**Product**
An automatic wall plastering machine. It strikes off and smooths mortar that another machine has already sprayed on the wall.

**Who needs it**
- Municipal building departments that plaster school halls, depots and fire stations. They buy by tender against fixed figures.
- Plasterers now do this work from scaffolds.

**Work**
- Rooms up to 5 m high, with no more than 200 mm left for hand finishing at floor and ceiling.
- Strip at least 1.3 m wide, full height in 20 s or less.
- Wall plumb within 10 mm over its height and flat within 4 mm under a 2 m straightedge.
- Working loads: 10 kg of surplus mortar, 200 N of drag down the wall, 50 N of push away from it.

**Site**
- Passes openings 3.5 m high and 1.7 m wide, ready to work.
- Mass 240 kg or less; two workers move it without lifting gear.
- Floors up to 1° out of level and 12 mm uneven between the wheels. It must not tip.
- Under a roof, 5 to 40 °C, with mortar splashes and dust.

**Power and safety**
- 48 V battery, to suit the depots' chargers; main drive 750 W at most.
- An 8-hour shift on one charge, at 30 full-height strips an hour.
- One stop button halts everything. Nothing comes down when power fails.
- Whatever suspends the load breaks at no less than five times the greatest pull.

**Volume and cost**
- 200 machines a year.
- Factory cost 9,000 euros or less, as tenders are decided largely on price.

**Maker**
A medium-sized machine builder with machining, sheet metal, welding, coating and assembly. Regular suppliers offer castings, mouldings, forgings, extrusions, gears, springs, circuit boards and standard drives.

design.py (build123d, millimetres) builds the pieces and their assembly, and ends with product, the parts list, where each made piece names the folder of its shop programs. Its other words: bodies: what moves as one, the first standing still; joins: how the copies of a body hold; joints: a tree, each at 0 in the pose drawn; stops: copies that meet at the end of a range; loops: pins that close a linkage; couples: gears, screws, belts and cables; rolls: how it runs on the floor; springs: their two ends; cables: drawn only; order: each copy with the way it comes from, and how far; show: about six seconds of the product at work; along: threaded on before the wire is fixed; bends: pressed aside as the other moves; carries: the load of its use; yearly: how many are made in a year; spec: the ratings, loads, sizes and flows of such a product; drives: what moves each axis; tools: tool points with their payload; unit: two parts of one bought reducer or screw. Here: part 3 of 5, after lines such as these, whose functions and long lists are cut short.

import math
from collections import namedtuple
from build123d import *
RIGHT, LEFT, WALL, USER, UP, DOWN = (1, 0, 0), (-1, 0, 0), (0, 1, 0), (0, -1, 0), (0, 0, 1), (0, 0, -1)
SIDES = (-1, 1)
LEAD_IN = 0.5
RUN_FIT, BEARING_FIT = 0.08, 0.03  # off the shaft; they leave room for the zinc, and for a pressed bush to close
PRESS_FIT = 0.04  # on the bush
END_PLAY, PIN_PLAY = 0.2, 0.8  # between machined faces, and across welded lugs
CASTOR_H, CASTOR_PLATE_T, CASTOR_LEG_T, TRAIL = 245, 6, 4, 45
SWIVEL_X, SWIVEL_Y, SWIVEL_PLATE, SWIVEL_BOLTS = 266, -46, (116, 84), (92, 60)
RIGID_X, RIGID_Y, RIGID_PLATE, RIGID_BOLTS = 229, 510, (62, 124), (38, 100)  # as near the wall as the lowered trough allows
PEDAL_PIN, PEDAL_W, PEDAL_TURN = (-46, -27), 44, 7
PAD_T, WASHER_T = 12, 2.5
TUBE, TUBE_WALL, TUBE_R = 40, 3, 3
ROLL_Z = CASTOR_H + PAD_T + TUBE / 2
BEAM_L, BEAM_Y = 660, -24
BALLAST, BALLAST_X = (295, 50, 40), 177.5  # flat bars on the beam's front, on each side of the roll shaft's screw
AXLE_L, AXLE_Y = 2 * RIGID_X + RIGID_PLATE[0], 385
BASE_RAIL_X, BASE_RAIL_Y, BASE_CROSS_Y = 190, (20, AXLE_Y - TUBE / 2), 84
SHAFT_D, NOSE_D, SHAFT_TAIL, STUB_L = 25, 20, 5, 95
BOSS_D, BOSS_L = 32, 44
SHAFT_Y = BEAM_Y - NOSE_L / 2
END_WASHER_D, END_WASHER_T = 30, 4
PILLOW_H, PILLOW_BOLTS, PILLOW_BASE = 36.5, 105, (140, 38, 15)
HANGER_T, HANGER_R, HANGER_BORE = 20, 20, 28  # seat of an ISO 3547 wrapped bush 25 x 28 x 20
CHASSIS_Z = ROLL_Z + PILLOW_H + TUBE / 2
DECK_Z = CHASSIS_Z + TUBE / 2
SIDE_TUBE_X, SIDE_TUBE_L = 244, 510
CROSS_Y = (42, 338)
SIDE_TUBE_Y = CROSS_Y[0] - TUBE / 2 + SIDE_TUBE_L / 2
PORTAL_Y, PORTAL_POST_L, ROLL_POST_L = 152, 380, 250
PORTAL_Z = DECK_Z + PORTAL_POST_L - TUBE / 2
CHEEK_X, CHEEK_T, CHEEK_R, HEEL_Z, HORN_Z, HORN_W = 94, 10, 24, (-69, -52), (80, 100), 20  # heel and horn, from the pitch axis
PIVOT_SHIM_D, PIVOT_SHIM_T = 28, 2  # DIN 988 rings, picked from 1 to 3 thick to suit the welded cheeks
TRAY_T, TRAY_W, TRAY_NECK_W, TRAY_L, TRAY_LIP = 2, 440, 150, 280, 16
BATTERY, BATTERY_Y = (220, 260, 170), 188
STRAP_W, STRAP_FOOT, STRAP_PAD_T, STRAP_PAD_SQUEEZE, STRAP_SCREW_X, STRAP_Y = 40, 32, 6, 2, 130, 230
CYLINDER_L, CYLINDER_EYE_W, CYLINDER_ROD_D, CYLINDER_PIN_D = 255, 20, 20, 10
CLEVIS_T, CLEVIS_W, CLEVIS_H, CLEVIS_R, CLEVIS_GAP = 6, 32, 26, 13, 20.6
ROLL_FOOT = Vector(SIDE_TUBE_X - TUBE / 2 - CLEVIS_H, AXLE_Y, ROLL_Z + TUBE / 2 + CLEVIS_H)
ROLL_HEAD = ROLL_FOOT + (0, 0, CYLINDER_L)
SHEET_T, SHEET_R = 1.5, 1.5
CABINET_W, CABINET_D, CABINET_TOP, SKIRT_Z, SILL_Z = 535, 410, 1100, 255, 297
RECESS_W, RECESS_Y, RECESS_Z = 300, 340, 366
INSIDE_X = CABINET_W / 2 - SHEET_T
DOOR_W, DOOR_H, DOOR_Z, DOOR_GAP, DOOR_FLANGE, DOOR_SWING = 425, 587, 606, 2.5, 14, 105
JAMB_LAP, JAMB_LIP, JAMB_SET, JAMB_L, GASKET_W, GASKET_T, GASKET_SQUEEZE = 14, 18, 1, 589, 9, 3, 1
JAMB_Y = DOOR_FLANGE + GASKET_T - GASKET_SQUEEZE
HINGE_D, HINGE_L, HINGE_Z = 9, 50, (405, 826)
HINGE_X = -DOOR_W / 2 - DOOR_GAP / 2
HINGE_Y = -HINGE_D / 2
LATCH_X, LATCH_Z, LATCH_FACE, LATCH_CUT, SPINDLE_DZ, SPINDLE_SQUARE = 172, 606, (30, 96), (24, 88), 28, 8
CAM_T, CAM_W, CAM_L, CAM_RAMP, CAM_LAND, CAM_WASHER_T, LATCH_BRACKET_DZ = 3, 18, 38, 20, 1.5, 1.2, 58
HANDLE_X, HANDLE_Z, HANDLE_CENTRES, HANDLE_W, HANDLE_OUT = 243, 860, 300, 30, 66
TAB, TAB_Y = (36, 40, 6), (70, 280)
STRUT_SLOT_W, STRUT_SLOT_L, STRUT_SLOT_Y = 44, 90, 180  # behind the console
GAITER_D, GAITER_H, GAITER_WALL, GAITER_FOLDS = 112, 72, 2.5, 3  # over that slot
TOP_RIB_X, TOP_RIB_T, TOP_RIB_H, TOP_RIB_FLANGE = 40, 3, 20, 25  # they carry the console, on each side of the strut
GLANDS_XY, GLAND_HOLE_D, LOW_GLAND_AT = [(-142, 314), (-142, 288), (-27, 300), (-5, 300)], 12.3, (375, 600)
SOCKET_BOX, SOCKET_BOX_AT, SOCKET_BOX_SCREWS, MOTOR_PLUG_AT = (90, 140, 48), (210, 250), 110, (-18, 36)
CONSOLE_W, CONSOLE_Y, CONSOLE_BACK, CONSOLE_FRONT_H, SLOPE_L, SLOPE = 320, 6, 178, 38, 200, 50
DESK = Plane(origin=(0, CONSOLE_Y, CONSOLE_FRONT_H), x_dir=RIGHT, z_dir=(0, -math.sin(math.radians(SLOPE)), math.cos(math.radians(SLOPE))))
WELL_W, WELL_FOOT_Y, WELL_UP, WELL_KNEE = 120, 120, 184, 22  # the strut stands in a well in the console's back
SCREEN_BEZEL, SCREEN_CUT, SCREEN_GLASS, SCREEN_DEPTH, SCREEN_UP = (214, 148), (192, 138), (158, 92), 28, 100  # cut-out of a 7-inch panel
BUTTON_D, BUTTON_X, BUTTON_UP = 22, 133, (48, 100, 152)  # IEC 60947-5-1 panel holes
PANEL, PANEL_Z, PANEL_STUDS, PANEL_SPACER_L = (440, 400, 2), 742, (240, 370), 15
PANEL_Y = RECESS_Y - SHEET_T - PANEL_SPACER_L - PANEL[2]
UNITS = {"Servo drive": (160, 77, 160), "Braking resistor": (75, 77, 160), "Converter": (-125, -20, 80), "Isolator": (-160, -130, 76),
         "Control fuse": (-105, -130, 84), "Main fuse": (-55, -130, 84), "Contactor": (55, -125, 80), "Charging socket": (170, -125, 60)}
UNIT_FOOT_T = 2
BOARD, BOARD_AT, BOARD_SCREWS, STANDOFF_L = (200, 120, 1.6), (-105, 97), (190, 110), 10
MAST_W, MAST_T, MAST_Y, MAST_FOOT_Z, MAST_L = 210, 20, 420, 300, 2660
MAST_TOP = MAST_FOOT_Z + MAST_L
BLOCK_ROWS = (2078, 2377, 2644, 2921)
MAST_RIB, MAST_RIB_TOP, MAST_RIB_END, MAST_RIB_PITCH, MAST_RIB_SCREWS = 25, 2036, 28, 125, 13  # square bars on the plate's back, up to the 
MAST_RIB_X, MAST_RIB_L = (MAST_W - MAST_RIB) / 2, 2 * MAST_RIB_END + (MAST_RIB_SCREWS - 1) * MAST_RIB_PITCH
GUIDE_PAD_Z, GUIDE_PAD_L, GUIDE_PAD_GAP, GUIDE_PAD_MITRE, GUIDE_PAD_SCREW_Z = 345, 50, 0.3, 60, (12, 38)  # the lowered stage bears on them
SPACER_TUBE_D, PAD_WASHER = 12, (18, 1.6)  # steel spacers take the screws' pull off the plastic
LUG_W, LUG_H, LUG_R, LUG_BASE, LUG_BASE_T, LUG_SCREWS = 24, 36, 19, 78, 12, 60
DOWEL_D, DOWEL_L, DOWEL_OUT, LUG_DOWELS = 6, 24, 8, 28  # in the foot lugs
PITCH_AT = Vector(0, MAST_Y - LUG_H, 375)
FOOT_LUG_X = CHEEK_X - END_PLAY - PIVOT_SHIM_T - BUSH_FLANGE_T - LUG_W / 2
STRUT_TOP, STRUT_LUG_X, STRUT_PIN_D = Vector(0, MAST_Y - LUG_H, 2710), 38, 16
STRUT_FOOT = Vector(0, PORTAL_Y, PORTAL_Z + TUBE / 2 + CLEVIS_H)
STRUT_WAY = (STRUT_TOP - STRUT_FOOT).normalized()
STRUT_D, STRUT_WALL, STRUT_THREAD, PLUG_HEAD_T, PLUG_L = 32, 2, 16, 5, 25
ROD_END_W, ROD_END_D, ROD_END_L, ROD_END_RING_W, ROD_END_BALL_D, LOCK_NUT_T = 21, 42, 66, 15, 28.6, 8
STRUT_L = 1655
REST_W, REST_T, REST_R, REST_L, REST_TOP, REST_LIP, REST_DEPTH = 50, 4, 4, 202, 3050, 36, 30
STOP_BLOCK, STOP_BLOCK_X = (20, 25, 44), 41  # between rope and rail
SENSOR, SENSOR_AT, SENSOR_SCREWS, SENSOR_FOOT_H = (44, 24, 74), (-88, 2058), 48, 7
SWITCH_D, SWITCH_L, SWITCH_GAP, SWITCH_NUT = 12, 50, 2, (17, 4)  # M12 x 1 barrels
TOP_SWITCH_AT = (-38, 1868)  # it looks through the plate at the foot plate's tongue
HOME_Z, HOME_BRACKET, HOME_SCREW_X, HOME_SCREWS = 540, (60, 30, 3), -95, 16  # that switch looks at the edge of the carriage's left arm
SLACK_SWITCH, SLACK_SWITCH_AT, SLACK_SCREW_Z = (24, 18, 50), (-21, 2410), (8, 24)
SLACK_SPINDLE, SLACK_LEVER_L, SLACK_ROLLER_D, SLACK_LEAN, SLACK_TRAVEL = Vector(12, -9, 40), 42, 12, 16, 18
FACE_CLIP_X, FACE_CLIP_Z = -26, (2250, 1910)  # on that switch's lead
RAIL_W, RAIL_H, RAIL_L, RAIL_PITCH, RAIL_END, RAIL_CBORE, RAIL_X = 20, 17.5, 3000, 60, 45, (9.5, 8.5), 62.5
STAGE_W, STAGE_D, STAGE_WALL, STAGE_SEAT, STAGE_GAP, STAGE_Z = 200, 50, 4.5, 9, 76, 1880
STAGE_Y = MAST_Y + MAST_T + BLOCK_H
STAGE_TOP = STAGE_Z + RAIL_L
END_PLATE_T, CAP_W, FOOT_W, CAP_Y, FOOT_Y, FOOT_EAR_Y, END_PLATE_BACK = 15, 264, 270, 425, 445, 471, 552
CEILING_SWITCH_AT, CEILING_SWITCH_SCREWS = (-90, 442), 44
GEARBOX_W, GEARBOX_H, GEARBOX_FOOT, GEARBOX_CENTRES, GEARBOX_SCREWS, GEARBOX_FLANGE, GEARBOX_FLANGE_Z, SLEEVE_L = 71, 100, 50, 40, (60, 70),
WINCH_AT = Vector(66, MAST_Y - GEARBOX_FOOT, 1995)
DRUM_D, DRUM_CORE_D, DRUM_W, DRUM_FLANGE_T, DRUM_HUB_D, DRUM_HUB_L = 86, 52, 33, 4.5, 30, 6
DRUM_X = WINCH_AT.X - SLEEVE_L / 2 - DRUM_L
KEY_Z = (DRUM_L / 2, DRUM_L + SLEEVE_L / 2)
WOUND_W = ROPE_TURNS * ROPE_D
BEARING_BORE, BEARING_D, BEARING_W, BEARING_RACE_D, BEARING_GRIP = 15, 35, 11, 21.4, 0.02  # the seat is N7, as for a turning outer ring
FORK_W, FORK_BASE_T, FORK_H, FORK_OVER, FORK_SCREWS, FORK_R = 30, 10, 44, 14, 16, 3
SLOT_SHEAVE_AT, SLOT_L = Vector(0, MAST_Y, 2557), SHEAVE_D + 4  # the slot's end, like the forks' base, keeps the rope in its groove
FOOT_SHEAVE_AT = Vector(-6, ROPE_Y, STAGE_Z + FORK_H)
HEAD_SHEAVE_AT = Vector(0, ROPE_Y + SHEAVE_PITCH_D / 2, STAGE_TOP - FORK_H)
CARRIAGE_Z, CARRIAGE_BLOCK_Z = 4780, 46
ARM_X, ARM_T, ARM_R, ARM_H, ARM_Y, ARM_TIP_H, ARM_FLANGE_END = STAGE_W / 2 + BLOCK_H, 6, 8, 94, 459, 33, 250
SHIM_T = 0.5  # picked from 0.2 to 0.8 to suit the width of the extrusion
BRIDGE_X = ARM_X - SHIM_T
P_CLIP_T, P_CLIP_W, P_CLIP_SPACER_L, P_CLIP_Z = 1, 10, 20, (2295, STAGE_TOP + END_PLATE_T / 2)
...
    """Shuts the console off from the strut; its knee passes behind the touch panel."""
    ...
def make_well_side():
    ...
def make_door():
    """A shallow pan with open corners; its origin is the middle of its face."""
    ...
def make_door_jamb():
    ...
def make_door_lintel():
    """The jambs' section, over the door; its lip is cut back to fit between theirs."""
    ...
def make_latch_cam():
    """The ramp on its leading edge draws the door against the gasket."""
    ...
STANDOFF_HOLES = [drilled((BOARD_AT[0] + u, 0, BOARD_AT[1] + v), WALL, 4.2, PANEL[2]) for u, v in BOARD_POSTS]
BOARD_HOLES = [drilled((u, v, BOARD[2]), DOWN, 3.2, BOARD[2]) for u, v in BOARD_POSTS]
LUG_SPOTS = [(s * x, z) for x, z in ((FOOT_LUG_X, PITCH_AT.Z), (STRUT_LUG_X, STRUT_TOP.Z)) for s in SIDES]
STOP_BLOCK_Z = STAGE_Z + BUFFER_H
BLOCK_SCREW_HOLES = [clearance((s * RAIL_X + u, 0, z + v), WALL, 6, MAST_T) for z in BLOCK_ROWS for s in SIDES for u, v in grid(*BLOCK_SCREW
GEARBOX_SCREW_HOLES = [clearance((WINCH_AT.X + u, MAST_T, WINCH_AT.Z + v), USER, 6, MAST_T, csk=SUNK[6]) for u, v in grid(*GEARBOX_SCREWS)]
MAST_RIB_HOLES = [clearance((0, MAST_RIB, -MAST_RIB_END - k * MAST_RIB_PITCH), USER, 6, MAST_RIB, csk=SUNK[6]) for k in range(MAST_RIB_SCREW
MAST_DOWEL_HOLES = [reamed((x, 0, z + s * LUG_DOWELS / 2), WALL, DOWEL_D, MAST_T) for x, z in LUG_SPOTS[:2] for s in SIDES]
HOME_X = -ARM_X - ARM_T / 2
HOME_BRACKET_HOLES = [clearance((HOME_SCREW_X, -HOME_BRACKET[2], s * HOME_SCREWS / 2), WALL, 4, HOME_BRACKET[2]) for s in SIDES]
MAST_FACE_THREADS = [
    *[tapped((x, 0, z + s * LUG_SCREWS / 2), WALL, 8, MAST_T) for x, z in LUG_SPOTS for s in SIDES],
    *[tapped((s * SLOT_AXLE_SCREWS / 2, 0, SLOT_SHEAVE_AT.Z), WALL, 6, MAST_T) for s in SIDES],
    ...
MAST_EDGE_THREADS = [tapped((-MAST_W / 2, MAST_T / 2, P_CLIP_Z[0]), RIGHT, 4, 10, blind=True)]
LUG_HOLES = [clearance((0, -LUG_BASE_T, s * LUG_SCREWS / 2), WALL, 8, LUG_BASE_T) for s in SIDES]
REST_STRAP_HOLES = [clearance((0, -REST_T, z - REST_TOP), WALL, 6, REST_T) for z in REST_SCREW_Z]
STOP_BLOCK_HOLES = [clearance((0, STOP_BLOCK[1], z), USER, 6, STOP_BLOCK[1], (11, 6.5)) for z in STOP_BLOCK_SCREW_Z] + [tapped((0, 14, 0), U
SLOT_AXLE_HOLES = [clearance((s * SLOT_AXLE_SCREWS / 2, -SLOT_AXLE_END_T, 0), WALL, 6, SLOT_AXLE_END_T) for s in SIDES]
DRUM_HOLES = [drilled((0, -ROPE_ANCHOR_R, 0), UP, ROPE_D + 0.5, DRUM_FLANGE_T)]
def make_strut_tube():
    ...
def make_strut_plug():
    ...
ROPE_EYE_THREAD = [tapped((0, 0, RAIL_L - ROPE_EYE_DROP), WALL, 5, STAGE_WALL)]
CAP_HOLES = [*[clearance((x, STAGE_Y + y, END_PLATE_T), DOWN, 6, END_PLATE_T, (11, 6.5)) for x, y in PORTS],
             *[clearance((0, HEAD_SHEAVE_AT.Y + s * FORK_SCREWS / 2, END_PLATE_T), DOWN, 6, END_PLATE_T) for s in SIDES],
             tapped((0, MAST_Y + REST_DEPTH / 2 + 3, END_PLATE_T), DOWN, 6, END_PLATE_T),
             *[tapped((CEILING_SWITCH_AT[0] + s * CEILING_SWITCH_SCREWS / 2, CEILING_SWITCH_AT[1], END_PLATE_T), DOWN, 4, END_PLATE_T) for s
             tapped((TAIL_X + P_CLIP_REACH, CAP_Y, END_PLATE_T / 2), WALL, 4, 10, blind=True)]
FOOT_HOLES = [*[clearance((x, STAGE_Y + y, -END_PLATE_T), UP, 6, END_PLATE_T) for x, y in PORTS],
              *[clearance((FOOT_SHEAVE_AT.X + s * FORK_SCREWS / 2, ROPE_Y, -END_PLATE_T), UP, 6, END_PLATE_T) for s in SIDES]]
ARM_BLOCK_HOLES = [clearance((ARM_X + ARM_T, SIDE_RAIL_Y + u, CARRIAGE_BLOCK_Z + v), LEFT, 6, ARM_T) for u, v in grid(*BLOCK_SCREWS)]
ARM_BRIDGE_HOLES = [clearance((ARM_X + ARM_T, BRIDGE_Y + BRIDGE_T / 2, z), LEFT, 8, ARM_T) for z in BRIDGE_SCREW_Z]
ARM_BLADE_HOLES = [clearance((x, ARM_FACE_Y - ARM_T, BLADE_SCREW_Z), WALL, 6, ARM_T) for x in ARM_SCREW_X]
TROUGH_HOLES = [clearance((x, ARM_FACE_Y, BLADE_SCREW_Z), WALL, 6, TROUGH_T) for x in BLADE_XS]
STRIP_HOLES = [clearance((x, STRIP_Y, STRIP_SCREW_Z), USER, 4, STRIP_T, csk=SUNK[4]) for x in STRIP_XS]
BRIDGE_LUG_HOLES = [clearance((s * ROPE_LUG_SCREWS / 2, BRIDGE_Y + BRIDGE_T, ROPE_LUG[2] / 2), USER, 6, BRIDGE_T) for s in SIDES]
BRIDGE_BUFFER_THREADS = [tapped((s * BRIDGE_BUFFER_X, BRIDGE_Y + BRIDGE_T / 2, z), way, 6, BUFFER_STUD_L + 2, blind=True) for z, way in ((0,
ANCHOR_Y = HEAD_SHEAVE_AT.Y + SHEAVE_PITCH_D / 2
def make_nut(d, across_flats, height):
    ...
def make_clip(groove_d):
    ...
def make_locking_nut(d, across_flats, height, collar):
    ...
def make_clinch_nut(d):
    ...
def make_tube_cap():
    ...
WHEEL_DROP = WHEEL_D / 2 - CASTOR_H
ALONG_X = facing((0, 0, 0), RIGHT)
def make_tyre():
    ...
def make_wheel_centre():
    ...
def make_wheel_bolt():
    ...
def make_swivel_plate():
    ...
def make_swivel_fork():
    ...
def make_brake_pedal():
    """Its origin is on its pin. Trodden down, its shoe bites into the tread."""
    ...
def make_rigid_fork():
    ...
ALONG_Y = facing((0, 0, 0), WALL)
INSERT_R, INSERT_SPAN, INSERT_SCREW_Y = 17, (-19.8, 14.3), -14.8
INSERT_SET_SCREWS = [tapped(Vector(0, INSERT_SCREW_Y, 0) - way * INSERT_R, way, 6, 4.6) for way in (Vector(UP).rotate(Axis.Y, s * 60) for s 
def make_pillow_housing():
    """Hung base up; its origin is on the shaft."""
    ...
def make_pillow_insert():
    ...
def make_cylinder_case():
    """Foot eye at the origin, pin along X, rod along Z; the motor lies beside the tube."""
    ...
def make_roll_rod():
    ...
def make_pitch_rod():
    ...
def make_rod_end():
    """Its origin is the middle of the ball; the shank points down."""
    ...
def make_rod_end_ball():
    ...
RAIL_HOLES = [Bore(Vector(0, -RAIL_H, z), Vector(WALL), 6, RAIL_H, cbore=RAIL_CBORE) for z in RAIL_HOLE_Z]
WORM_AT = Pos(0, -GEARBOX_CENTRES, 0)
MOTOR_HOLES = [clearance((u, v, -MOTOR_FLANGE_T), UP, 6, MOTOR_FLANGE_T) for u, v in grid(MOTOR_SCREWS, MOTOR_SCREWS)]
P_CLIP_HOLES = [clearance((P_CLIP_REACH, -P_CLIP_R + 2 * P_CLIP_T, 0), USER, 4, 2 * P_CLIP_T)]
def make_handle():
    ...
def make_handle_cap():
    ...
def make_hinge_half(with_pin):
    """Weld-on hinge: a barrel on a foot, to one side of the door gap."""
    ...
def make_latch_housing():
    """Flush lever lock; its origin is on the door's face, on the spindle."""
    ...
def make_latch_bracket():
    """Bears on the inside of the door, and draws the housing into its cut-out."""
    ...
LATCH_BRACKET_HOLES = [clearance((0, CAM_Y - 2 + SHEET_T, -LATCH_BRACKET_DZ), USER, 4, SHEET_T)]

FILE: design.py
LATCH_THREAD = [tapped((0, CAM_Y + CAM_T - 0.2, 0), USER, 5, 10)]


def make_latch_lever():
    with BuildPart() as lever:
        pad([(-10, 13, 5), (-10, -68, 8), (10, -68, 8), (10, 13, 5)], XZ, 3.1, 8)
        turned([(0, -3.1), (6, -3.1), (6, 4.1), (8, 4.1), (8, 8.1), (6, 8.1), (6, CAM_Y), (0, CAM_Y)], ALONG_Y)
        pad(rectangle(SPINDLE_SQUARE, SPINDLE_SQUARE), XZ, 0.2 - CAM_Y - CAM_T, -CAM_Y)
        drill(LATCH_THREAD + [drilled((0, -8, 0), WALL, 11, 1)])
    return lever.part


def make_door_gasket():
    """One strip up the jambs and along the lintel, as it is before the door presses it; its origin is the middle of the opening, on the lips."""
    x, top = OPENING_W / 2 - JAMB_SET, OPENING_H / 2 - JAMB_SET
    foot = OPENING_H / 2 + JAMB_SET - JAMB_L
    with BuildPart() as gasket:
        pad(folded([(x, foot), (x, top), (-x, top), (-x, foot)], GASKET_W, 2), XZ, 0, GASKET_T)
    return gasket.part


def make_gaiter():
    """Its flange is bonded to the cabinet's top, and its neck is stretched over the strut. Its origin is the middle of the flange."""
    on_strut = lambda z: STRUT_FOOT + STRUT_WAY * (CABINET_TOP + z - STRUT_FOOT.Z) / STRUT_WAY.Z - (0, STRUT_SLOT_Y, CABINET_TOP)
    base, neck, top, steps = STRUT_SLOT_L / 2 + 2 * GAITER_WALL, STRUT_D / 2 + 1.5 * GAITER_WALL, GAITER_H - 8, 2 * GAITER_FOLDS + 1
    rings = [(0, base, 0), *[(on_strut(top).Y * k / steps, base + (neck - base) * k / steps + (0 if k % 2 else 7), top * k / steps) for k in range(1, steps + 1)]]
    with BuildPart() as gaiter:
        rod(GAITER_D, GAITER_WALL)
        for wall, mode in ((0, Mode.ADD), (GAITER_WALL, Mode.SUBTRACT)):
            loft([Pos(0, y, z) * Face(Wire.make_circle(r - wall)) for y, r, z in rings], ruled=True, mode=mode)
        rod(2 * neck + 1, GAITER_H - top + 3, facing(on_strut(top - 3), STRUT_WAY))
        rod(STRUT_D, GAITER_H, facing(on_strut(top - 10), STRUT_WAY), mode=Mode.SUBTRACT)
    return gaiter.part


def make_screen_case():
    with BuildPart() as case:
        pad([(u, v, 4) for u, v in rectangle(*SCREEN_BEZEL)], Plane.XY, 0, 6)
        pad([(u, v, 1) for u, v in rectangle(*SCREEN_CUT)], Plane.XY, -SCREEN_DEPTH, 0)
        pad([(u, v + 4) for u, v in rectangle(*SCREEN_GLASS)], Plane.XY, 3, 6, Mode.SUBTRACT)
    return case.part


def make_screen_glass():
    with BuildPart() as glass:
        pad([(u, v + 4) for u, v in rectangle(*SCREEN_GLASS)], Plane.XY, 3, 5)
    return glass.part


BUTTON_THREAD = male(BUTTON_D, (0, 0, 0), (0, 0, -14))


def make_button(mushroom=False):
    barrel = [(0, -34), (9, -34), (9, -14), (BUTTON_D / 2, -14), (BUTTON_D / 2, 0), (14.5, 0)]
    head = [(14.5, 9), (10, 9), (10, 20), (17, 20), (17, 31, 6), (0, 32)] if mushroom else [(14.5, 11, 2), (11.5, 11), (11.5, 8), (10.5, 8), (10.5, 12.5, 1.5), (0, 12.5)]
    return turned_piece(barrel + head)


def make_socket_box():
    a, b, h = SOCKET_BOX
    with BuildPart() as box:
        pad([(u, v, 5) for u, v in rectangle(a, b)], Plane.XY, 0, h)
        pad([(u, v, 3) for u, v in rectangle(a - 6, SOCKET_BOX_SCREWS - 10)], Plane.XY, 0, h - 3, Mode.SUBTRACT)
        drill(SOCKET_BOX_THREADS + [drilled((*MOTOR_PLUG_AT, h), DOWN, 18, 3)])
    return box.part


SOCKET_BOX_THREADS = [tapped((0, s * SOCKET_BOX_SCREWS / 2, 0), UP, 4, 10) for s in SIDES]


def make_motor_plug():
    return turned_piece([(0, -12), (9, -12), (9, 0), (12, 0), (12, 14, 1), (10, 14), (10, 26), (7.5, 38), (0, 38)])


def make_battery():
    a, b, h = BATTERY
    with BuildPart() as battery:
        pad([(u, v, 8) for u, v in rectangle(a, b)], Plane.XY, 0, h)
        rod(20, 10, *[Pos(s * BATTERY_POLES[0], BATTERY_POLES[1], h) for s in SIDES])
    return battery.part


BATTERY_POLES = (70, -95)
UNIT_SIZES = {"Servo drive": (100, 144, 46), "Braking resistor": (40, 144, 20), "Converter": (150, 64, 38), "Isolator": (60, 60, 40),
              "Control fuse": (30, 68, 30), "Main fuse": (30, 68, 30), "Contactor": (56, 64, 58), "Charging socket": (36, 44, 24)}
TERMINAL_D, TERMINAL_H = 8, 8
TERMINALS = {"Servo drive": {"plus": (-36, -66), "minus": (-12, -66), "chopper": (24, 66), "control": (-36, 66)}, "Braking resistor": {"lead": (0, 66)},
             "Converter": {"plus": (-60, -26), "minus": (60, -26), "out": (-10, 26)}, "Isolator": {"in": (23, 23), "out": (-23, -23)},
             "Control fuse": {"in": (0, -22), "out": (0, 22)}, "Main fuse": {"in": (0, -22), "out": (0, 22)},
             "Contactor": {"in": (-14, -21), "out": (14, 21), "coil": (-14, 21)}, "Charging socket": {"plus": (0, 16), "minus": (0, -16)}}


def make_unit(name):
    """A unit on the electrical plate: its case, a foot with two screw holes, and what stands on its face. Z points at the door."""
    (a, b, h), span = UNIT_SIZES[name], UNITS[name][2]
    with BuildPart() as unit:
        pad([(u, v, 2) for u, v in rectangle(a, b)], Plane.XY, 0, h)
        pad([(u, v, 3) for u, v in rectangle(min(a, 60), span + 12)], Plane.XY, 0, UNIT_FOOT_T)
        if name in ("Servo drive", "Braking resistor", "Converter"):
            with Locations((0, 0, h)):
                with GridLocations(8, 0, int(a / 8) - 1, 1):
                    Box(4, b - 24, 8, mode=Mode.SUBTRACT)
        elif name == "Isolator":
            rod(40, 6, Pos(0, 0, h))
            block(across(10), across(44), (h, h + 22))
        elif name == "Charging socket":
            with Locations((0, 0, h)):
                with GridLocations(16, 0, 2, 1):
                    Box(13, 14, 30, mode=Mode.SUBTRACT)
        rod(TERMINAL_D, TERMINAL_H, *[Pos(u, v, h) for u, v in TERMINALS[name].values()])
        drill([clearance((0, s * span / 2, UNIT_FOOT_T), DOWN, 4, UNIT_FOOT_T) for s in SIDES])
    return unit.part


SENSOR_HOLES = [clearance((3, -SENSOR[1], s * SENSOR_SCREWS / 2), WALL, 4, SENSOR[1], (8, 6)) for s in SIDES]
SLACK_SWITCH_HOLES = [clearance((0, -SLACK_SWITCH[1], z), WALL, 4, SLACK_SWITCH[1], (8, 4)) for z in SLACK_SCREW_Z]
CEILING_SWITCH_HOLES = [clearance((s * CEILING_SWITCH_SCREWS / 2, 0, 25), DOWN, 4, 25, (8, 5)) for s in SIDES]
LEVER_AT, LEVER_RISE, LEVER_TRAVEL = Vector(38, -14, 14), 62, 45


def make_tilt_sensor():
    with BuildPart() as sensor:
        pad([(u, v, 4) for u, v in rectangle(SENSOR[0], SENSOR[2])], XZ, SENSOR_FOOT_H, SENSOR[1])
        for s in SIDES:
            block((-12, SENSOR[0] / 2), (-SENSOR_FOOT_H, 0), (s * (SENSOR_SCREWS / 2 - 8), s * (SENSOR_SCREWS / 2 + 8)))
        rod(12, 16, facing((-SENSOR[0] / 2, -(SENSOR[1] + SENSOR_FOOT_H) / 2, 12 - SENSOR[2] / 2), LEFT))
        drill(SENSOR_HOLES)
    return sensor.part


def make_proximity_switch():
    """z = 0 is its sensing face."""
    r = SWITCH_D / 2
    return turned_piece([(0, 0), (r - LEAD_IN, 0), (r, LEAD_IN), (r, SWITCH_L - 5), (r - 1.5, SWITCH_L - 5), (r - 1.5, SWITCH_L), (0, SWITCH_L)])


def spindle_section(play=0.0):
    """The captive spindle of a lever switch, from the case's face inward; with play, its bore."""
    r, collar, end = 3 + play, 4 + play, 15.8 + 4 * play
    return [(0, -0.2), (r, -0.2), (r, 10 - 2 * play), (collar, 10 - 2 * play), (collar, 13 + 2 * play), (r, 13 + 2 * play), (r, end), (0, end)]


def make_slack_switch():
    """Its origin is the middle of its lower edge on the plate."""
    with BuildPart() as switch:
        pad([(u, SLACK_SWITCH[2] / 2 + v, 3) for u, v in rectangle(SLACK_SWITCH[0], SLACK_SWITCH[2])], XZ, 0, SLACK_SWITCH[1])
        turned(spindle_section(0.05), facing(SLACK_SPINDLE, LEFT), Mode.SUBTRACT)
        drill(SLACK_SWITCH_HOLES)
    return switch.part


def make_slack_lever():
    """Along Z from its spindle. The taut rope holds its roller back."""
    with BuildPart() as lever:
        pad([(-5, -6, 4), (5, -6, 4), (5, SLACK_LEVER_L + 5, 4), (-5, SLACK_LEVER_L + 5, 4)], Plane.YZ, 0.2, 3.2)
        turned(spindle_section(), facing((0, 0, 0), LEFT))
        rod(SLACK_ROLLER_D, 12, facing((3.2, 0, SLACK_LEVER_L), RIGHT))
    return lever.part


def make_ceiling_switch():
    with BuildPart() as switch:
        pad([(u, v, 3) for u, v in rectangle(60, 28)], Plane.XY, 0, 25)
        block((30, 48), (-12, 12), (2, 25))
        turned(spindle_section(0.05), facing(LEVER_AT, WALL), Mode.SUBTRACT)
        drill(CEILING_SWITCH_HOLES)
    return switch.part


def make_ceiling_lever():
    """Along X from its spindle, with the roller at its tip."""
    with BuildPart() as lever:
        pad([(-7, -6, 5), (84, -6, 5), (84, 6, 5), (-7, 6, 5)], XZ, 0.2, 3.2)
        turned(spindle_section(), ALONG_Y)
        rod(18, 7, facing((78, -3.2, 0), USER))
    return lever.part


# ---------------------------------------------------------------- where each copy stands, and the body that it moves with

PLACES, BODIES, SCREWS = {}, {"axle": []}, {}
SCREW_KINDS = {"ISO4762": "Cap screw", "ISO7380": "Button screw", "ISO10642": "Countersunk screw", "ISO4017": "Hexagon bolt", "ISO4026": "Set screw"}


def place(name, body, *spots):
    known = PLACES.setdefault(name, [])
    names = [f"{name}-{len(known) + k + 1}" for k in range(len(spots))]
    known += spots
    BODIES.setdefault(body, []).extend(names)
    return names


def screws(size, body, holes, *frames):
    """A screw in each hole of a piece that stands at each of frames."""
    standard, thread = size.split()
    name = f"{SCREW_KINDS[standard]} {thread}"
    SCREWS[name] = size
    return place(name, body, *[f * facing(h.at + h.along * (h.cbore[1] if h.cbore else 0), -h.along) for f in frames or [Location()] for h in holes])


def spot(copy):
    name, number = copy.rsplit("-", 1)
    return PLACES[name][int(number) - 1]


def end_washer(body, at, way):
    """A washer on a shaft's end that faces way, with its screw."""
    seat = facing(at, way)
    return place("End washer", body, seat), screws("ISO7380 M8x16", body, [clearance((0, 0, END_WASHER_T), DOWN, 8, END_WASHER_T)], seat)


def clipped_pin(name, sizes, body, middle, way, opening):
    """A headed pin that runs along way, with its clip."""
    start = Vector(middle) - Vector(way) * sizes[1] / 2
    return place(name, body, facing(start, way)), place(f"Clip {sizes[2]}", body, facing(start + Vector(way) * (sizes[1] + PIN_PLAY + 0.025), way, opening))


def clevis(body, pin, way, out):
    """Two lugs that reach along out to a pin that goes in along way."""
    way, out = Vector(way), Vector(out)
    return place("Clevis lug", body, *[facing(pin - out * CLEVIS_H + way * s * (CLEVIS_GAP + CLEVIS_T) / 2, -way, way.cross(out)) for s in SIDES])


def sheave(name, carrier, at, way):
    way = Vector(way)
    seat = facing(at - way * BEARING_W / 2, way)
    return {"sheave": place("Sheave", name, facing(at, way)), "rings": place("Bearing outer ring", name, seat) + place("Bearing inner ring", carrier, seat),
            "spacers": place("Sheave spacer", carrier, *[facing(at + way * s * BEARING_W / 2, way * s) for s in SIDES])}


# Undercarriage
axle = place("Axle tube", "axle", Pos(0, AXLE_Y, ROLL_Z))
rigid_pads = place("Rigid pad", "axle", *[Pos(s * RIGID_X, RIGID_Y, CASTOR_H) for s in SIDES])
roll_shaft = place("Roll shaft", "axle", facing((0, SHAFT_Y, ROLL_Z), WALL))
rear_stub = place("Rear stub", "axle", facing((0, AXLE_Y + TUBE / 2 + SHAFT_TAIL, ROLL_Z), USER))
base_rails = place("Base rail", "axle", *[Pos(s * BASE_RAIL_X, sum(BASE_RAIL_Y) / 2, ROLL_Z) for s in SIDES])
base_cross = place("Base cross tube", "axle", Pos(0, BASE_CROSS_Y, ROLL_Z))
axle_lugs = clevis("axle", ROLL_FOOT, USER, UP)
beam = place("Front beam", "beam", Pos(0, BEAM_Y, ROLL_Z))
boss = place("Beam boss", "beam", facing((0, BEAM_Y - BOSS_L / 2, ROLL_Z), WALL))
ballast = place("Ballast bar", "beam", *[Pos(s * BALLAST_X, BEAM_Y - (TUBE + BALLAST[1]) / 2, ROLL_Z) for s in SIDES])
swivel_pads = place("Swivel pad", "beam", *[Pos(s * SWIVEL_X, SWIVEL_Y, CASTOR_H) for s in SIDES])
rocker_stops = place("Rocker stop", "beam", *[Pos(s * BASE_RAIL_X, BEAM_Y + TUBE / 2, ROLL_Z) for s in SIDES])
beam_bushes = place("Bush", "beam", *[facing((0, BEAM_Y + s * BOSS_L / 2, ROLL_Z), (0, -s, 0)) for s in SIDES])
tube_caps = place("Tube cap", "beam", *[facing((s * BEAM_L / 2, BEAM_Y, ROLL_Z), (s, 0, 0), UP) for s in SIDES])
nose_washer, nose_screw = end_washer("axle", (0, SHAFT_Y, ROLL_Z), USER)
swivel_castors, rigid_castors = [], []
for s, side in zip(SIDES, ("left", "right")):
    mount = Pos(s * SWIVEL_X, SWIVEL_Y, CASTOR_H)
    hub = mount * Pos(0, -TRAIL, WHEEL_DROP)
    swivel_castors.append(place("Swivel plate", "beam", mount) + place("Swivel fork", f"{side} fork", mount) + place("Swivel axle", f"{side} fork", hub * ALONG_X)
                          + place("Brake pedal", f"{side} pedal", mount * Pos(0, *PEDAL_PIN))
                          + place("Swivel wheel", f"front {side} wheel", hub) + place("Swivel tyre", f"front {side} wheel", hub))
    mount = Pos(s * RIGID_X, RIGID_Y, CASTOR_H)
    hub = mount * Pos(0, 0, WHEEL_DROP)
    rigid_castors.append(place("Rigid fork", "axle", mount) + place("Rigid axle", "axle", hub * ALONG_X)
                         + place("Rigid wheel", f"rear {side} wheel", hub) + place("Rigid tyre", f"rear {side} wheel", hub))
swivel_bolts = screws("ISO4017 M10x20", "beam", SWIVEL_PAD_HOLES, *[Pos(0, 0, -CASTOR_PLATE_T - WASHER_T) * spot(p) for p in swivel_pads])
rigid_bolts = screws("ISO4017 M10x20", "axle", RIGID_PAD_HOLES, *[Pos(0, 0, -CASTOR_PLATE_T - WASHER_T) * spot(p) for p in rigid_pads])
swivel_washers, rigid_washers = (place("Lock washer M10", body, *[spot(b) * Pos(0, 0, -WASHER_T) for b in bolts]) for body, bolts in (("beam", swivel_bolts), ("axle", rigid_bolts)))

# Chassis
HANGER, PILLOW_SPOT = (Pos(0, y, ROLL_Z) for y in CROSS_Y)
hanger, hanger_bush = place("Front hanger", "chassis", HANGER), place("Wrapped bush", "chassis", HANGER * facing(HANGER_BORES[0].at, WALL))
pillow = place("Pillow housing", "chassis", PILLOW_SPOT) + place("Pillow insert", "axle", PILLOW_SPOT)
pillow_set_screws = screws("ISO4026 M6x5", "axle", [h._replace(at=h.at + h.along * (INSERT_R - (SHAFT_D - BEARING_FIT) / 2 - 5)) for h in INSERT_SET_SCREWS], PILLOW_SPOT)
side_tubes = place("Side tube", "chassis", *[Pos(s * SIDE_TUBE_X, SIDE_TUBE_Y, CHASSIS_Z) for s in SIDES])
cross_tubes = place("Cross tube", "chassis", *[Pos(0, y, CHASSIS_Z) for y in CROSS_Y])
bolt_sleeves = place("Bolt sleeve", "chassis", *[spot(t) * facing(h.at, h.along) for t in cross_tubes for h in CROSS_TUBE_HOLES])
portal_posts = place("Portal post", "chassis", *[Pos(s * SIDE_TUBE_X, PORTAL_Y, DECK_Z + PORTAL_POST_L / 2) for s in SIDES])
portal_tube = place("Portal tube", "chassis", Pos(0, PORTAL_Y, PORTAL_Z))
roll_post = place("Roll post", "chassis", Pos(SIDE_TUBE_X, AXLE_Y, DECK_Z + ROLL_POST_L / 2))
post_lugs = clevis("chassis", ROLL_HEAD, USER, LEFT)
portal_lugs = clevis("chassis", STRUT_FOOT, RIGHT, UP)
cheeks = place("Mast cheek", "chassis", *[Pos(PITCH_AT + (s * (CHEEK_X + CHEEK_T / 2), 0, 0)) for s in SIDES])
pivot_shims = place("Pivot shim", "chassis", *[facing(PITCH_AT + (s * CHEEK_X, 0, 0), (-s, 0, 0)) for s in SIDES])
pitch_pin = place("Pitch pin", "chassis", facing(PITCH_AT - (CHEEK_X + CHEEK_T, 0, 0), RIGHT))
pitch_washer, pitch_screw = end_washer("chassis", PITCH_AT + (CHEEK_X + CHEEK_T, 0, 0), RIGHT)
tray = place("Battery tray", "chassis", Pos(0, 0, DECK_Z))
clinch_nuts = place("Clinch nut M6", "chassis", *[facing((s * STRAP_SCREW_X, STRAP_Y, DECK_Z), DOWN) for s in SIDES])
pillow_bolts = screws("ISO4017 M10x70", "chassis", CROSS_TUBE_HOLES, *[Pos(0, 0, TRAY_T) * spot(t) for t in cross_tubes])
pillow_nuts = place("Locking nut M10", "chassis", *[facing((s * PILLOW_BOLTS / 2, y, ROLL_Z + PILLOW_H - PILLOW_BASE[2]), DOWN, WALL) for y in CROSS_Y for s in SIDES])
TRAY_Z = DECK_Z + TRAY_T
battery = place("Battery", "chassis", Pos(0, BATTERY_Y, TRAY_Z))
strap = place("Battery strap", "chassis", Pos(0, STRAP_Y, TRAY_Z))
strap_pad = place("Strap pad", "chassis", Pos(0, STRAP_Y, TRAY_Z + STRAP_H - STRAP_PAD_T))
strap_screws = screws("ISO4762 M6x10", "chassis", [clearance((s * STRAP_SCREW_X, STRAP_Y, TRAY_Z + TRAY_T), DOWN, 6, TRAY_T) for s in SIDES])

# Cylinders and strut
ROLL_CYLINDER, PITCH_CYLINDER = facing(ROLL_HEAD, DOWN, USER), facing(STRUT_FOOT, STRUT_WAY, RIGHT)
roll_cylinder = place("Roll cylinder", "roll case", ROLL_CYLINDER) + place("Roll rod", "roll rod", ROLL_CYLINDER)
pitch_cylinder = place("Pitch cylinder", "pitch case", PITCH_CYLINDER) + place("Pitch rod", "strut", PITCH_CYLINDER)
roll_foot_pin = clipped_pin("Cylinder pin", CYLINDER_PIN, "axle", ROLL_FOOT, USER, DOWN)
roll_head_pin = clipped_pin("Cylinder pin", CYLINDER_PIN, "chassis", ROLL_HEAD, USER, DOWN)
strut_foot_pin = clipped_pin("Cylinder pin", CYLINDER_PIN, "chassis", STRUT_FOOT, RIGHT, WALL)
STRUT = PITCH_CYLINDER * Pos(0, 0, CYLINDER_L + PLUG_HEAD_T)
strut_tube = place("Strut tube", "strut", STRUT)
strut_plugs = place("Strut plug", "strut", STRUT, STRUT * Pos(0, 0, STRUT_L) * Rot(180, 0, 0))
lock_nut = place("Lock nut M16", "strut", STRUT * Pos(0, 0, STRUT_L + PLUG_HEAD_T))
rod_end = place("Rod end", "strut", facing(STRUT_TOP, STRUT_WAY, RIGHT)) + place("Rod end ball", "mast", Pos(STRUT_TOP))
strut_pin = place("Strut pin", "mast", facing(STRUT_TOP - (STRUT_LUG_X + LUG_W / 2, 0, 0), RIGHT))
strut_end = end_washer("mast", STRUT_TOP + (STRUT_LUG_X + LUG_W / 2, 0, 0), RIGHT)

# Cabinet
wrap, left_side, top, back = (place(name, "chassis", Location()) for name in ("Cabinet wrap", "Cabinet side", "Cabinet top", "Cabinet back"))
top_ribs = place("Top rib", "chassis", *[Pos(s * TOP_RIB_X, RECESS_Y / 2, UNDER_TOP) * Rot(0, 0, 90 - 90 * s) for s in SIDES])
step_covers = place("Step cover", "chassis", *[Pos(s * (INSIDE_X - STEP_COVER_W / 2), 0, 0) for s in SIDES])
tabs = place("Cabinet tab", "chassis", *[Pos(s * INSIDE_X, y, DECK_Z) * Rot(0, 0, 90 - 90 * s) for s in SIDES for y in TAB_Y])
cabinet_screws = screws("ISO4762 M6x10", "chassis", TAB_SCREW_HOLES, *map(spot, side_tubes))
CONSOLE = Pos(0, 0, CABINET_TOP)
hood = place("Console hood", "chassis", CONSOLE)
hood_cheeks = place("Console cheek", "chassis", *[CONSOLE * Pos(s * (CONSOLE_W - SHEET_T) / 2, 0, 0) for s in SIDES])
hood_backs = place("Console back", "chassis", *[CONSOLE * Pos(s * (CONSOLE_W / 2 - SHEET_T - CONSOLE_BACK_W / 2), 0, 0) for s in SIDES])
well_front = place("Well front", "chassis", CONSOLE)
well_sides = place("Well side", "chassis", *[CONSOLE * Pos(s * (WELL_W + SHEET_T) / 2, 0, 0) for s in SIDES])
gaiter = place("Gaiter", "chassis", Pos(0, STRUT_SLOT_Y, CABINET_TOP))
jambs = place("Door jamb", "chassis", *[Pos(s * OPENING_W / 2, 0, DOOR_Z + (OPENING_H - JAMB_L) / 2 + JAMB_SET) * Rot(0, 90 - 90 * s, 0) for s in SIDES])
lintel = place("Door lintel", "chassis", Pos(0, 0, DOOR_Z + OPENING_H / 2) * Rot(0, -90, 0))
gasket = place("Door gasket", "chassis", Pos(0, JAMB_Y, DOOR_Z))
door = place("Door", "door", Pos(0, 0, DOOR_Z))
hinges = [place("Hinge pin", "chassis", Pos(HINGE_X, HINGE_Y, z)) + place("Hinge knuckle", "door", Pos(HINGE_X, HINGE_Y, z)) for z in HINGE_Z]
SPINDLE = Pos(LATCH_X, 0, LATCH_Z + SPINDLE_DZ)
latch = place("Latch housing", "door", SPINDLE) + place("Latch lever", "latch", SPINDLE)
latch_bracket = place("Latch bracket", "door", SPINDLE)
latch_screw = screws("ISO7380 M4x8", "door", LATCH_BRACKET_HOLES, SPINDLE)
cam = place("Latch cam", "latch", SPINDLE * Pos(0, CAM_Y, 0))
cam_washer = place("Cam washer", "latch", SPINDLE * facing((0, CAM_Y + CAM_T, 0), WALL))
cam_screw = screws("ISO7380 M5x10", "latch", [clearance((0, CAM_Y + CAM_T + CAM_WASHER_T, 0), USER, 5, CAM_T)], SPINDLE)
handles = [place("Handle", "chassis", p) + place("Handle cap", "chassis", p, p * Rot(0, 180, 0)) for p in [Pos(s * HANDLE_X, 0, HANDLE_Z) for s in SIDES]]
angles = place("Corner angle", "chassis", *[Pos(s * INSIDE_X, SHEET_T, HANDLE_Z) * Rot(0, 90 - 90 * s, 0) for s in SIDES])
handle_screws = screws("ISO7380 M8x16", "chassis", ANGLE_HOLES, *map(spot, angles))
ON_DESK = CONSOLE * Location(DESK)
screen = place("Touch panel", "chassis", ON_DESK * Pos(0, SCREEN_UP, 0)) + place("Touch glass", "chassis", ON_DESK * Pos(0, SCREEN_UP, 0))
BUTTONS = {(-1, 2): "White button", (-1, 1): "Red button", (-1, 0): "Yellow button", (1, 2): "White button", (1, 1): "Stop button", (1, 0): "Red button"}
buttons = [place(name, "chassis", ON_DESK * Pos(s * BUTTON_X, BUTTON_UP[k], 0))[0] for (s, k), name in BUTTONS.items()]
button_nuts = place("Button nut", "chassis", *[spot(b) * Pos(0, 0, -SHEET_T) * Rot(180, 0, 0) for b in buttons])
socket_box = place("Socket box", "chassis", Pos(*SOCKET_BOX_AT, CABINET_TOP))
box_screws = screws("ISO7380 M4x8", "chassis", BOX_HOLES)
motor_plug = place("Motor plug", "chassis", Pos(*MOTOR_PLUG_XY, CABINET_TOP + SOCKET_BOX[2]))
grommet = place("Grommet", "chassis", Pos(*MOTOR_PLUG_XY, UNDER_TOP))
glands = place("Gland", "chassis", *[Pos(*at, CABINET_TOP) for at in GLANDS_XY], facing(LOW_GLAND, RIGHT))
gland_nuts = place("Gland nut", "chassis", *[spot(g) * Pos(0, 0, -SHEET_T) * Rot(180, 0, 0) for g in glands])

# Electrics
PLATE = Pos(0, PANEL_Y, PANEL_Z)
ON_PLATE = PLATE * Location(XZ)
panel = place("Electrical plate", "chassis", PLATE)
studs = place("Stud", "chassis", *[facing((u, RECESS_Y, PANEL_Z + v), USER) for u, v in grid(*PANEL_STUDS)])
stud_spacers = place("Plate spacer", "chassis", *[spot(s) * Pos(0, 0, SHEET_T) for s in studs])
stud_nuts = place("Locking nut M6", "chassis", *[spot(s) * Pos(0, 0, RECESS_Y - PANEL_Y) for s in studs])
units = [place(name, "chassis", ON_PLATE * Pos(x, z, 0))[0] for name, (x, z, span) in UNITS.items()]
unit_nuts = place("Clinch nut M4", "chassis", *[PLATE * facing(h.at + h.along * PANEL[2], WALL) for h in PANEL_HOLES])
unit_screws = screws("ISO7380 M4x8", "chassis", PANEL_HOLES, PLATE * Pos(0, -UNIT_FOOT_T, 0))
standoffs = place("Standoff", "chassis", *[PLATE * facing(h.at + h.along * PANEL[2], USER) for h in STANDOFF_HOLES])
BOARD_SPOT = ON_PLATE * Pos(*BOARD_AT, STANDOFF_L - PANEL[2])
board = place("Controller board", "chassis", BOARD_SPOT)
board_screws = screws("ISO7380 M3x6", "chassis", BOARD_HOLES, BOARD_SPOT)

# Fixed stage and winch
FACE = Pos(0, MAST_Y, 0)
fixed_plate = place("Fixed plate", "mast", FACE)
lugs = place("Mast lug", "mast", *[FACE * Pos(x, 0, z) for x, z in LUG_SPOTS])

lug_screws = screws("ISO4762 M8x30", "mast", LUG_HOLES, *map(spot, lugs))
dowels = place("Dowel", "mast", *[FACE * facing(h.at - h.along * DOWEL_OUT, h.along) for h in MAST_DOWEL_HOLES])
mast_ribs = place("Mast rib", "mast", *[FACE * Pos(s * MAST_RIB_X, MAST_T, MAST_RIB_TOP) for s in SIDES])
rib_screws = screws("ISO10642 M6x35", "mast", MAST_RIB_HOLES, *map(spot, mast_ribs))
guide_pads = place("Guide pad", "mast", *[FACE * Pos(s * MAST_RIB_X, MAST_T, GUIDE_PAD_Z) for s in SIDES])
pad_spacers = place("Plate spacer", "mast", *[spot(p) * facing((0, 0, z), WALL) for p in guide_pads for z in GUIDE_PAD_SCREW_Z])
pad_washers = place("Pad washer", "mast", *[spot(s) * Pos(0, 0, PANEL_SPACER_L) for s in pad_spacers])
pad_screws = screws("ISO4762 M6x25", "mast", [clearance((0, 0, PAD_WASHER[1]), DOWN, 6, PAD_WASHER[1])], *map(spot, pad_washers))
foot_bushes = place("Bush", "mast", *[facing(PITCH_AT + (s * (FOOT_LUG_X + LUG_W / 2), 0, 0), (-s, 0, 0)) for s in SIDES])
strut_bushes = place("Strut bush", "mast", *[facing(STRUT_TOP + (s * (STRUT_LUG_X - LUG_W / 2), 0, 0), (s, 0, 0)) for s in SIDES])
rest_strap, rest_block = place("Rest strap", "mast", FACE * Pos(0, 0, REST_TOP)), place("Rest block", "mast", FACE * Pos(0, 0, MAST_TOP))
rest_screws = screws("ISO7380 M6x16", "mast", REST_STRAP_HOLES, spot(rest_strap[0]))
stop_block = place("Stop block", "mast", FACE * Pos(STOP_BLOCK_X, MAST_T, STOP_BLOCK_Z))
stop_screws = screws("ISO4762 M6x30", "mast", STOP_BLOCK_HOLES[:2], spot(stop_block[0]))
stage_buffer = place("Buffer", "mast", spot(stop_block[0]) * facing(STOP_BLOCK_HOLES[2].at, DOWN))
slot_axle = place("Slot axle", "mast", Pos(SLOT_SHEAVE_AT))
slot_screws = screws("ISO4762 M6x20", "mast", SLOT_AXLE_HOLES, Pos(SLOT_SHEAVE_AT))
slot_sheave = sheave("slot sheave", "mast", SLOT_SHEAVE_AT, RIGHT)
sensor = place("Tilt sensor", "mast", FACE * Pos(SENSOR_AT[0], 0, SENSOR_AT[1]))
sensor_screws = screws("ISO4762 M4x25", "mast", SENSOR_HOLES, spot(sensor[0]))
home_bracket = place("Home bracket", "mast", FACE * Pos(0, 0, HOME_Z))
home_screws = screws("ISO7380 M4x10", "mast", HOME_BRACKET_HOLES, spot(home_bracket[0]))
home_switch = place("Proximity switch", "mast", facing((HOME_X, ARM_Y - SWITCH_GAP, HOME_Z), USER))
top_switch = place("Proximity switch", "mast", facing((TOP_SWITCH_AT[0], FOOT_Y - SWITCH_GAP, TOP_SWITCH_AT[1]), USER))
switch_nuts = place("Switch nut", "mast", FACE * facing((HOME_X, 0, HOME_Z), WALL), FACE * facing((HOME_X, -HOME_BRACKET[2], HOME_Z), USER), FACE * facing(MAST_FACE_THREADS[-1].at, USER))
SLACK = FACE * Pos(SLACK_SWITCH_AT[0], 0, SLACK_SWITCH_AT[1])
slack_switch = place("Slack switch", "mast", SLACK) + place("Slack lever", "slack lever", SLACK * Pos(SLACK_SPINDLE) * Rot(SLACK_LEAN, 0, 0))
slack_screws = screws("ISO4762 M4x25", "mast", SLACK_SWITCH_HOLES, SLACK)
face_clips = place("P-clip", "mast", *[FACE * Pos(FACE_CLIP_X, -P_CLIP_R, z) * Rot(180, 0, 0) for z in FACE_CLIP_Z])
face_clip_screws = screws("ISO7380 M4x10", "mast", P_CLIP_HOLES, *map(spot, face_clips))
MOTOR = Pos(WINCH_AT) * WORM_AT * Pos(0, 0, -GEARBOX_FLANGE_Z)
gearbox = place("Gearbox housing", "mast", Pos(WINCH_AT)) + place("Worm wheel", "drum", facing(WINCH_AT, RIGHT, UP)) + place("Worm", "rotor", MOTOR)
gearbox_screws = screws("ISO10642 M6x30", "mast", GEARBOX_SCREW_HOLES, FACE)
motor = place("Motor case", "mast", MOTOR) + place("Motor rotor", "rotor", MOTOR)
motor_screws = screws("ISO4762 M6x20", "mast", MOTOR_HOLES, MOTOR)
DRUM = facing((DRUM_X, WINCH_AT.Y, WINCH_AT.Z), RIGHT, UP)
drum, drum_shaft = (place(name, "drum", DRUM) for name in ("Drum", "Drum shaft"))
keys = place("Key", "drum", *[DRUM * Pos(0, 0, z) for z in KEY_Z])
drum_end = end_washer("drum", WINCH_AT + (SLEEVE_L / 2, 0, 0), RIGHT)
wound_rope = place("Wound rope", "drum", DRUM * Pos(0, 0, DRUM_FLANGE_T + (DRUM_W - WOUND_W) / 2))
rope_stop = place("Rope stop", "drum", DRUM * facing(DRUM_HOLES[0].at, DOWN))
coil = place("Coiled lead", "mast", Pos(TAIL_X, TAIL_Y, P_CLIP_Z[0] - P_CLIP_W) * Rot(0, 0, -90))
low_clip = place("P-clip", "mast", Pos(TAIL_X, TAIL_Y, P_CLIP_Z[0]) * Rot(0, 0, 90))
clip_spacer = place("Clip spacer", "mast", *[FACE * facing(h.at, LEFT) for h in MAST_EDGE_THREADS])
low_clip_screw = screws("ISO7380 M4x30", "mast", P_CLIP_HOLES, spot(low_clip[0]))

# Moving stage
STAGE = Pos(0, STAGE_Y, STAGE_Z)
stage = place("Moving stage", "stage", STAGE)
front_rails = place("Rail", "stage", *[STAGE * Pos(s * RAIL_X, 0, 0) for s in SIDES])
side_rails = place("Rail", "stage", *[STAGE * Pos(s * STAGE_W / 2, STAGE_D / 2, 0) * Rot(0, 0, 90 * s) for s in SIDES])
rail_screws = screws("ISO4762 M5x20", "stage", RAIL_HOLES, *map(spot, front_rails + side_rails))
guide_blocks = [place("Guide block", "mast", *[Pos(s * RAIL_X, STAGE_Y, z) for s in SIDES]) for z in BLOCK_ROWS]
block_screws = screws("ISO4762 M6x30", "mast", BLOCK_SCREW_HOLES, FACE)
cap, foot = place("Mast cap", "stage", Pos(0, 0, STAGE_TOP)), place("Foot plate", "stage", Pos(0, 0, STAGE_Z))
cap_screws, head_fork_screws = (screws("ISO4762 M6x25", "stage", holes, spot(cap[0])) for holes in (CAP_HOLES[:4], CAP_HOLES[4:6]))
foot_screws, foot_fork_screws = screws("ISO4762 M6x30", "stage", FOOT_HOLES[:4], spot(foot[0])), screws("ISO4762 M6x25", "stage", FOOT_HOLES[4:], spot(foot[0]))
head_fork = place("Sheave fork", "stage", facing(HEAD_SHEAVE_AT + (0, 0, FORK_H), DOWN, RIGHT))
foot_fork = place("Sheave fork", "stage", facing(FOOT_SHEAVE_AT - (0, 0, FORK_H), UP, WALL))
head_sheave, foot_sheave = sheave("head sheave", "stage", HEAD_SHEAVE_AT, RIGHT), sheave("foot sheave", "stage", FOOT_SHEAVE_AT, WALL)
head_pin = clipped_pin("Sheave pin", SHEAVE_PIN, "stage", HEAD_SHEAVE_AT, RIGHT, UP)
foot_pin = clipped_pin("Sheave pin", SHEAVE_PIN, "stage", FOOT_SHEAVE_AT, WALL, DOWN)
rest_buffer = place("Rest buffer", "stage", facing((0, CAP_HOLES[6].at.Y, STAGE_TOP), DOWN))
cap_nut = place("Cap nut", "stage", spot(cap[0]) * Pos(CAP_HOLES[6].at))
rope_eye = place("Rope eye", "stage", STAGE * facing(ROPE_EYE_THREAD[0].at, USER, UP))
CEILING_SWITCH = Pos(*CEILING_SWITCH_AT, STAGE_TOP + END_PLATE_T)
ceiling_switch = place("Ceiling switch", "stage", CEILING_SWITCH) + place("Ceiling lever", "ceiling lever", CEILING_SWITCH * Pos(LEVER_AT) * Rot(0, -LEVER_RISE, 0))
high_clip = place("P-clip", "stage", Pos(TAIL_X, TAIL_Y, P_CLIP_Z[1]) * Rot(180, 0, 0))
high_clip_screw = screws("ISO7380 M4x10", "stage", P_CLIP_HOLES, spot(high_clip[0]))
ceiling_screws = screws("ISO4762 M4x30", "stage", CEILING_SWITCH_HOLES, CEILING_SWITCH)

# Carriage and blade
CARRIAGE = Pos(0, 0, CARRIAGE_Z)
carriage_blocks = place("Long guide block", "carriage", *[Pos(0, 0, CARRIAGE_Z + CARRIAGE_BLOCK_Z - STAGE_Z) * spot(r) for r in side_rails])
left_arm, right_arm, bridge, rope_lug, trough, blade_beam, wear_strip = (
    place(name, "carriage", CARRIAGE) for name in ("Left arm", "Right arm", "Carriage bridge", "Rope lug", "Trough", "Blade beam", "Wear strip"))
shims = place("Bridge shim", "carriage", *[CARRIAGE * Pos(s * (BRIDGE_X + SHIM_T / 2), 0, 0) for s in SIDES])


def both_arms(holes):
    return [h._replace(at=Vector(s * h.at.X, h.at.Y, h.at.Z), along=Vector(s * h.along.X, h.along.Y, h.along.Z)) for s in SIDES for h in holes]


arm_screws = screws("ISO4762 M6x16", "carriage", both_arms(ARM_BLOCK_HOLES), CARRIAGE)
bridge_screws = screws("ISO4762 M8x25", "carriage", both_arms(ARM_BRIDGE_HOLES), CARRIAGE)
blade_screws = screws("ISO4762 M6x16", "carriage", both_arms(ARM_BLADE_HOLES), CARRIAGE)
trough_screws = screws("ISO4762 M6x10", "carriage", [h for h in TROUGH_HOLES if abs(h.at.X) > ARM_FLANGE_END], CARRIAGE)
strip_screws = screws("ISO10642 M4x12", "carriage", STRIP_HOLES, CARRIAGE)
rope_lug_screws = screws("ISO4762 M6x35", "carriage", BRIDGE_LUG_HOLES, CARRIAGE)
carriage_buffers = place("Buffer", "carriage", *[CARRIAGE * facing(h.at, -h.along) for h in BRIDGE_BUFFER_THREADS])
ferrule = place("Ferrule", "carriage", facing((0, ANCHOR_Y, CARRIAGE_Z), DOWN))


def copies(name, piece):
    return [p * piece for p in PLACES[name]]


if __name__ == "__main__":
    assembly = Compound(children=[
        *copies("Axle tube", make_axle_tube()),  # Axle tube
        *copies("Rigid pad", make_rigid_pad()),  # Rigid pad
        *copies("Roll shaft", make_roll_shaft()),  # Roll shaft
        *copies("Rear stub", make_rear_stub()),  # Rear stub
        *copies("Base rail", make_base_rail()),  # Base rail
        *copies("Base cross tube", make_base_cross_tube()),  # Base cross tube
        *copies("Clevis lug", make_clevis_lug()),  # Clevis lug
        *copies("Front beam", make_front_beam()),  # Front beam
        *copies("Ballast bar", make_ballast_bar()),  # Ballast bar
        *copies("Beam boss", make_beam_boss()),  # Beam boss
        *copies("Swivel pad", make_swivel_pad()),  # Swivel pad
        *copies("Rocker stop", make_rocker_stop()),  # Rocker stop
        *copies("Bush", make_bush()),  # Bush
        *copies("Tube cap", make_tube_cap()),  # Tube cap
        *copies("End washer", make_end_washer()),  # End washer
        *copies("Swivel plate", make_swivel_plate()),  # Swivel plate
        *copies("Swivel fork", make_swivel_fork()),  # Swivel fork
        *copies("Swivel axle", make_wheel_bolt()),  # Swivel axle
        *copies("Brake pedal", make_brake_pedal()),  # Brake pedal
        *copies("Swivel wheel", make_wheel_centre()),  # Swivel wheel
        *copies("Swivel tyre", make_tyre()),  # Swivel tyre
        *copies("Rigid fork", make_rigid_fork()),  # Rigid fork
        *copies("Rigid axle", make_wheel_bolt()),  # Rigid axle
        *copies("Rigid wheel", make_wheel_centre()),  # Rigid wheel
        *copies("Rigid tyre", make_tyre()),  # Rigid tyre
        *copies("Lock washer M10", turned_piece(ring(10.7, 21, WASHER_T))),  # Lock washer M10
        *copies("Front hanger", make_front_hanger()),  # Front hanger
        *copies("Wrapped bush", turned_piece(ring(SHAFT_D + 0.03, HANGER_BORE + PRESS_FIT, HANGER_T, 0.3))),  # Wrapped bush
        *copies("Pillow housing", make_pillow_housing()),  # Pillow housing
        *copies("Pillow insert", make_pillow_insert()),  # Pillow insert
        *copies("Side tube", make_side_tube()),  # Side tube
        *copies("Cross tube", make_cross_tube()),  # Cross tube
        *copies("Bolt sleeve", make_bolt_sleeve()),  # Bolt sleeve
        *copies("Portal post", make_portal_post()),  # Portal post
        *copies("Portal tube", make_portal_tube()),  # Portal tube
        *copies("Roll post", make_roll_post()),  # Roll post
        *copies("Mast cheek", make_mast_cheek()),  # Mast cheek
        *copies("Pitch pin", make_pitch_pin()),  # Pitch pin
        *copies("Pivot shim", turned_piece(ring(NOSE_D + 0.1, PIVOT_SHIM_D, PIVOT_SHIM_T))),  # Pivot shim
        *copies("Battery tray", make_battery_tray()),  # Battery tray
        *copies("Clinch nut M6", make_clinch_nut(6)),  # Clinch nut M6
        *copies("Locking nut M10", make_locking_nut(10, 16, 8.4, 3)),  # Locking nut M10
        *copies("Battery", make_battery()),  # Battery
        *copies("Battery strap", make_battery_strap()),  # Battery strap
        *copies("Strap pad", make_strap_pad()),  # Strap pad
        *copies("Roll cylinder", make_cylinder_case()),  # Roll cylinder
        *copies("Roll rod", make_roll_rod()),  # Roll rod
        *copies("Pitch cylinder", make_cylinder_case()),  # Pitch cylinder
        *copies("Pitch rod", make_pitch_rod()),  # Pitch rod
        *copies("Cylinder pin", make_cylinder_pin()),  # Cylinder pin
        *copies("Clip 8", make_clip(8)),  # Clip 8
        *copies("Strut tube", make_strut_tube()),  # Strut tube
        *copies("Strut plug", make_strut_plug()),  # Strut plug
        *copies("Lock nut M16", make_nut(STRUT_THREAD, 24, LOCK_NUT_T)),  # Lock nut M16
        *copies("Rod end", make_rod_end()),  # Rod end
        *copies("Rod end ball", make_rod_end_ball()),  # Rod end ball
        *copies("Strut pin", make_strut_pin()),  # Strut pin
        *copies("Clip 12", make_clip(12)),  # Clip 12

        *copies("Cabinet wrap", make_cabinet_wrap()),  # Cabinet wrap
        *copies("Cabinet side", make_cabinet_side()),  # Cabinet side
        *copies("Cabinet top", make_cabinet_top()),  # Cabinet top
        *copies("Cabinet back", make_cabinet_back()),  # Cabinet back
        *copies("Top rib", make_top_rib()),  # Top rib
        *copies("Step cover", make_step_cover()),  # Step cover
        *copies("Cabinet tab", make_cabinet_tab()),  # Cabinet tab
        *copies("Console hood", make_console_hood()),  # Console hood
        *copies("Console cheek", make_console_cheek()),  # Console cheek
        *copies("Console back", make_console_back()),  # Console back
        *copies("Well front", make_well_front()),  # Well front
        *copies("Well side", make_well_side()),  # Well side
        *copies("Gaiter", make_gaiter()),  # Gaiter
        *copies("Door jamb", make_door_jamb()),  # Door jamb
        *copies("Door lintel", make_door_lintel()),  # Door lintel
        *copies("Door gasket", make_door_gasket()),  # Door gasket
        *copies("Door", make_door()),  # Door
        *copies("Hinge pin", make_hinge_half(True)),  # Hinge pin
        *copies("Hinge knuckle", make_hinge_half(False)),  # Hinge knuckle
        *copies("Latch housing", make_latch_housing()),  # Latch housing
        *copies("Latch lever", make_latch_lever()),  # Latch lever
        *copies("Latch bracket", make_latch_bracket()),  # Latch bracket
        *copies("Latch cam", make_latch_cam()),  # Latch cam
        *copies("Cam washer", turned_piece(ring(5.3, 15, CAM_WASHER_T))),  # Cam washer
        *copies("Handle", make_handle()),  # Handle
        *copies("Handle cap", make_handle_cap()),  # Handle cap
        *copies("Corner angle", make_corner_angle()),  # Corner angle
        *copies("Touch panel", make_screen_case()),  # Touch panel
        *copies("Touch glass", make_screen_glass()),  # Touch glass
        *copies("White button", make_button()),  # White button
        *copies("Red button", make_button()),  # Red button
        *copies("Yellow button", make_button()),  # Yellow button
        *copies("Stop button", make_button(mushroom=True)),  # Stop button
        *copies("Button nut", make_nut(BUTTON_D, 26, 6)),  # Button nut
        *copies("Socket box", make_socket_box()),  # Socket box
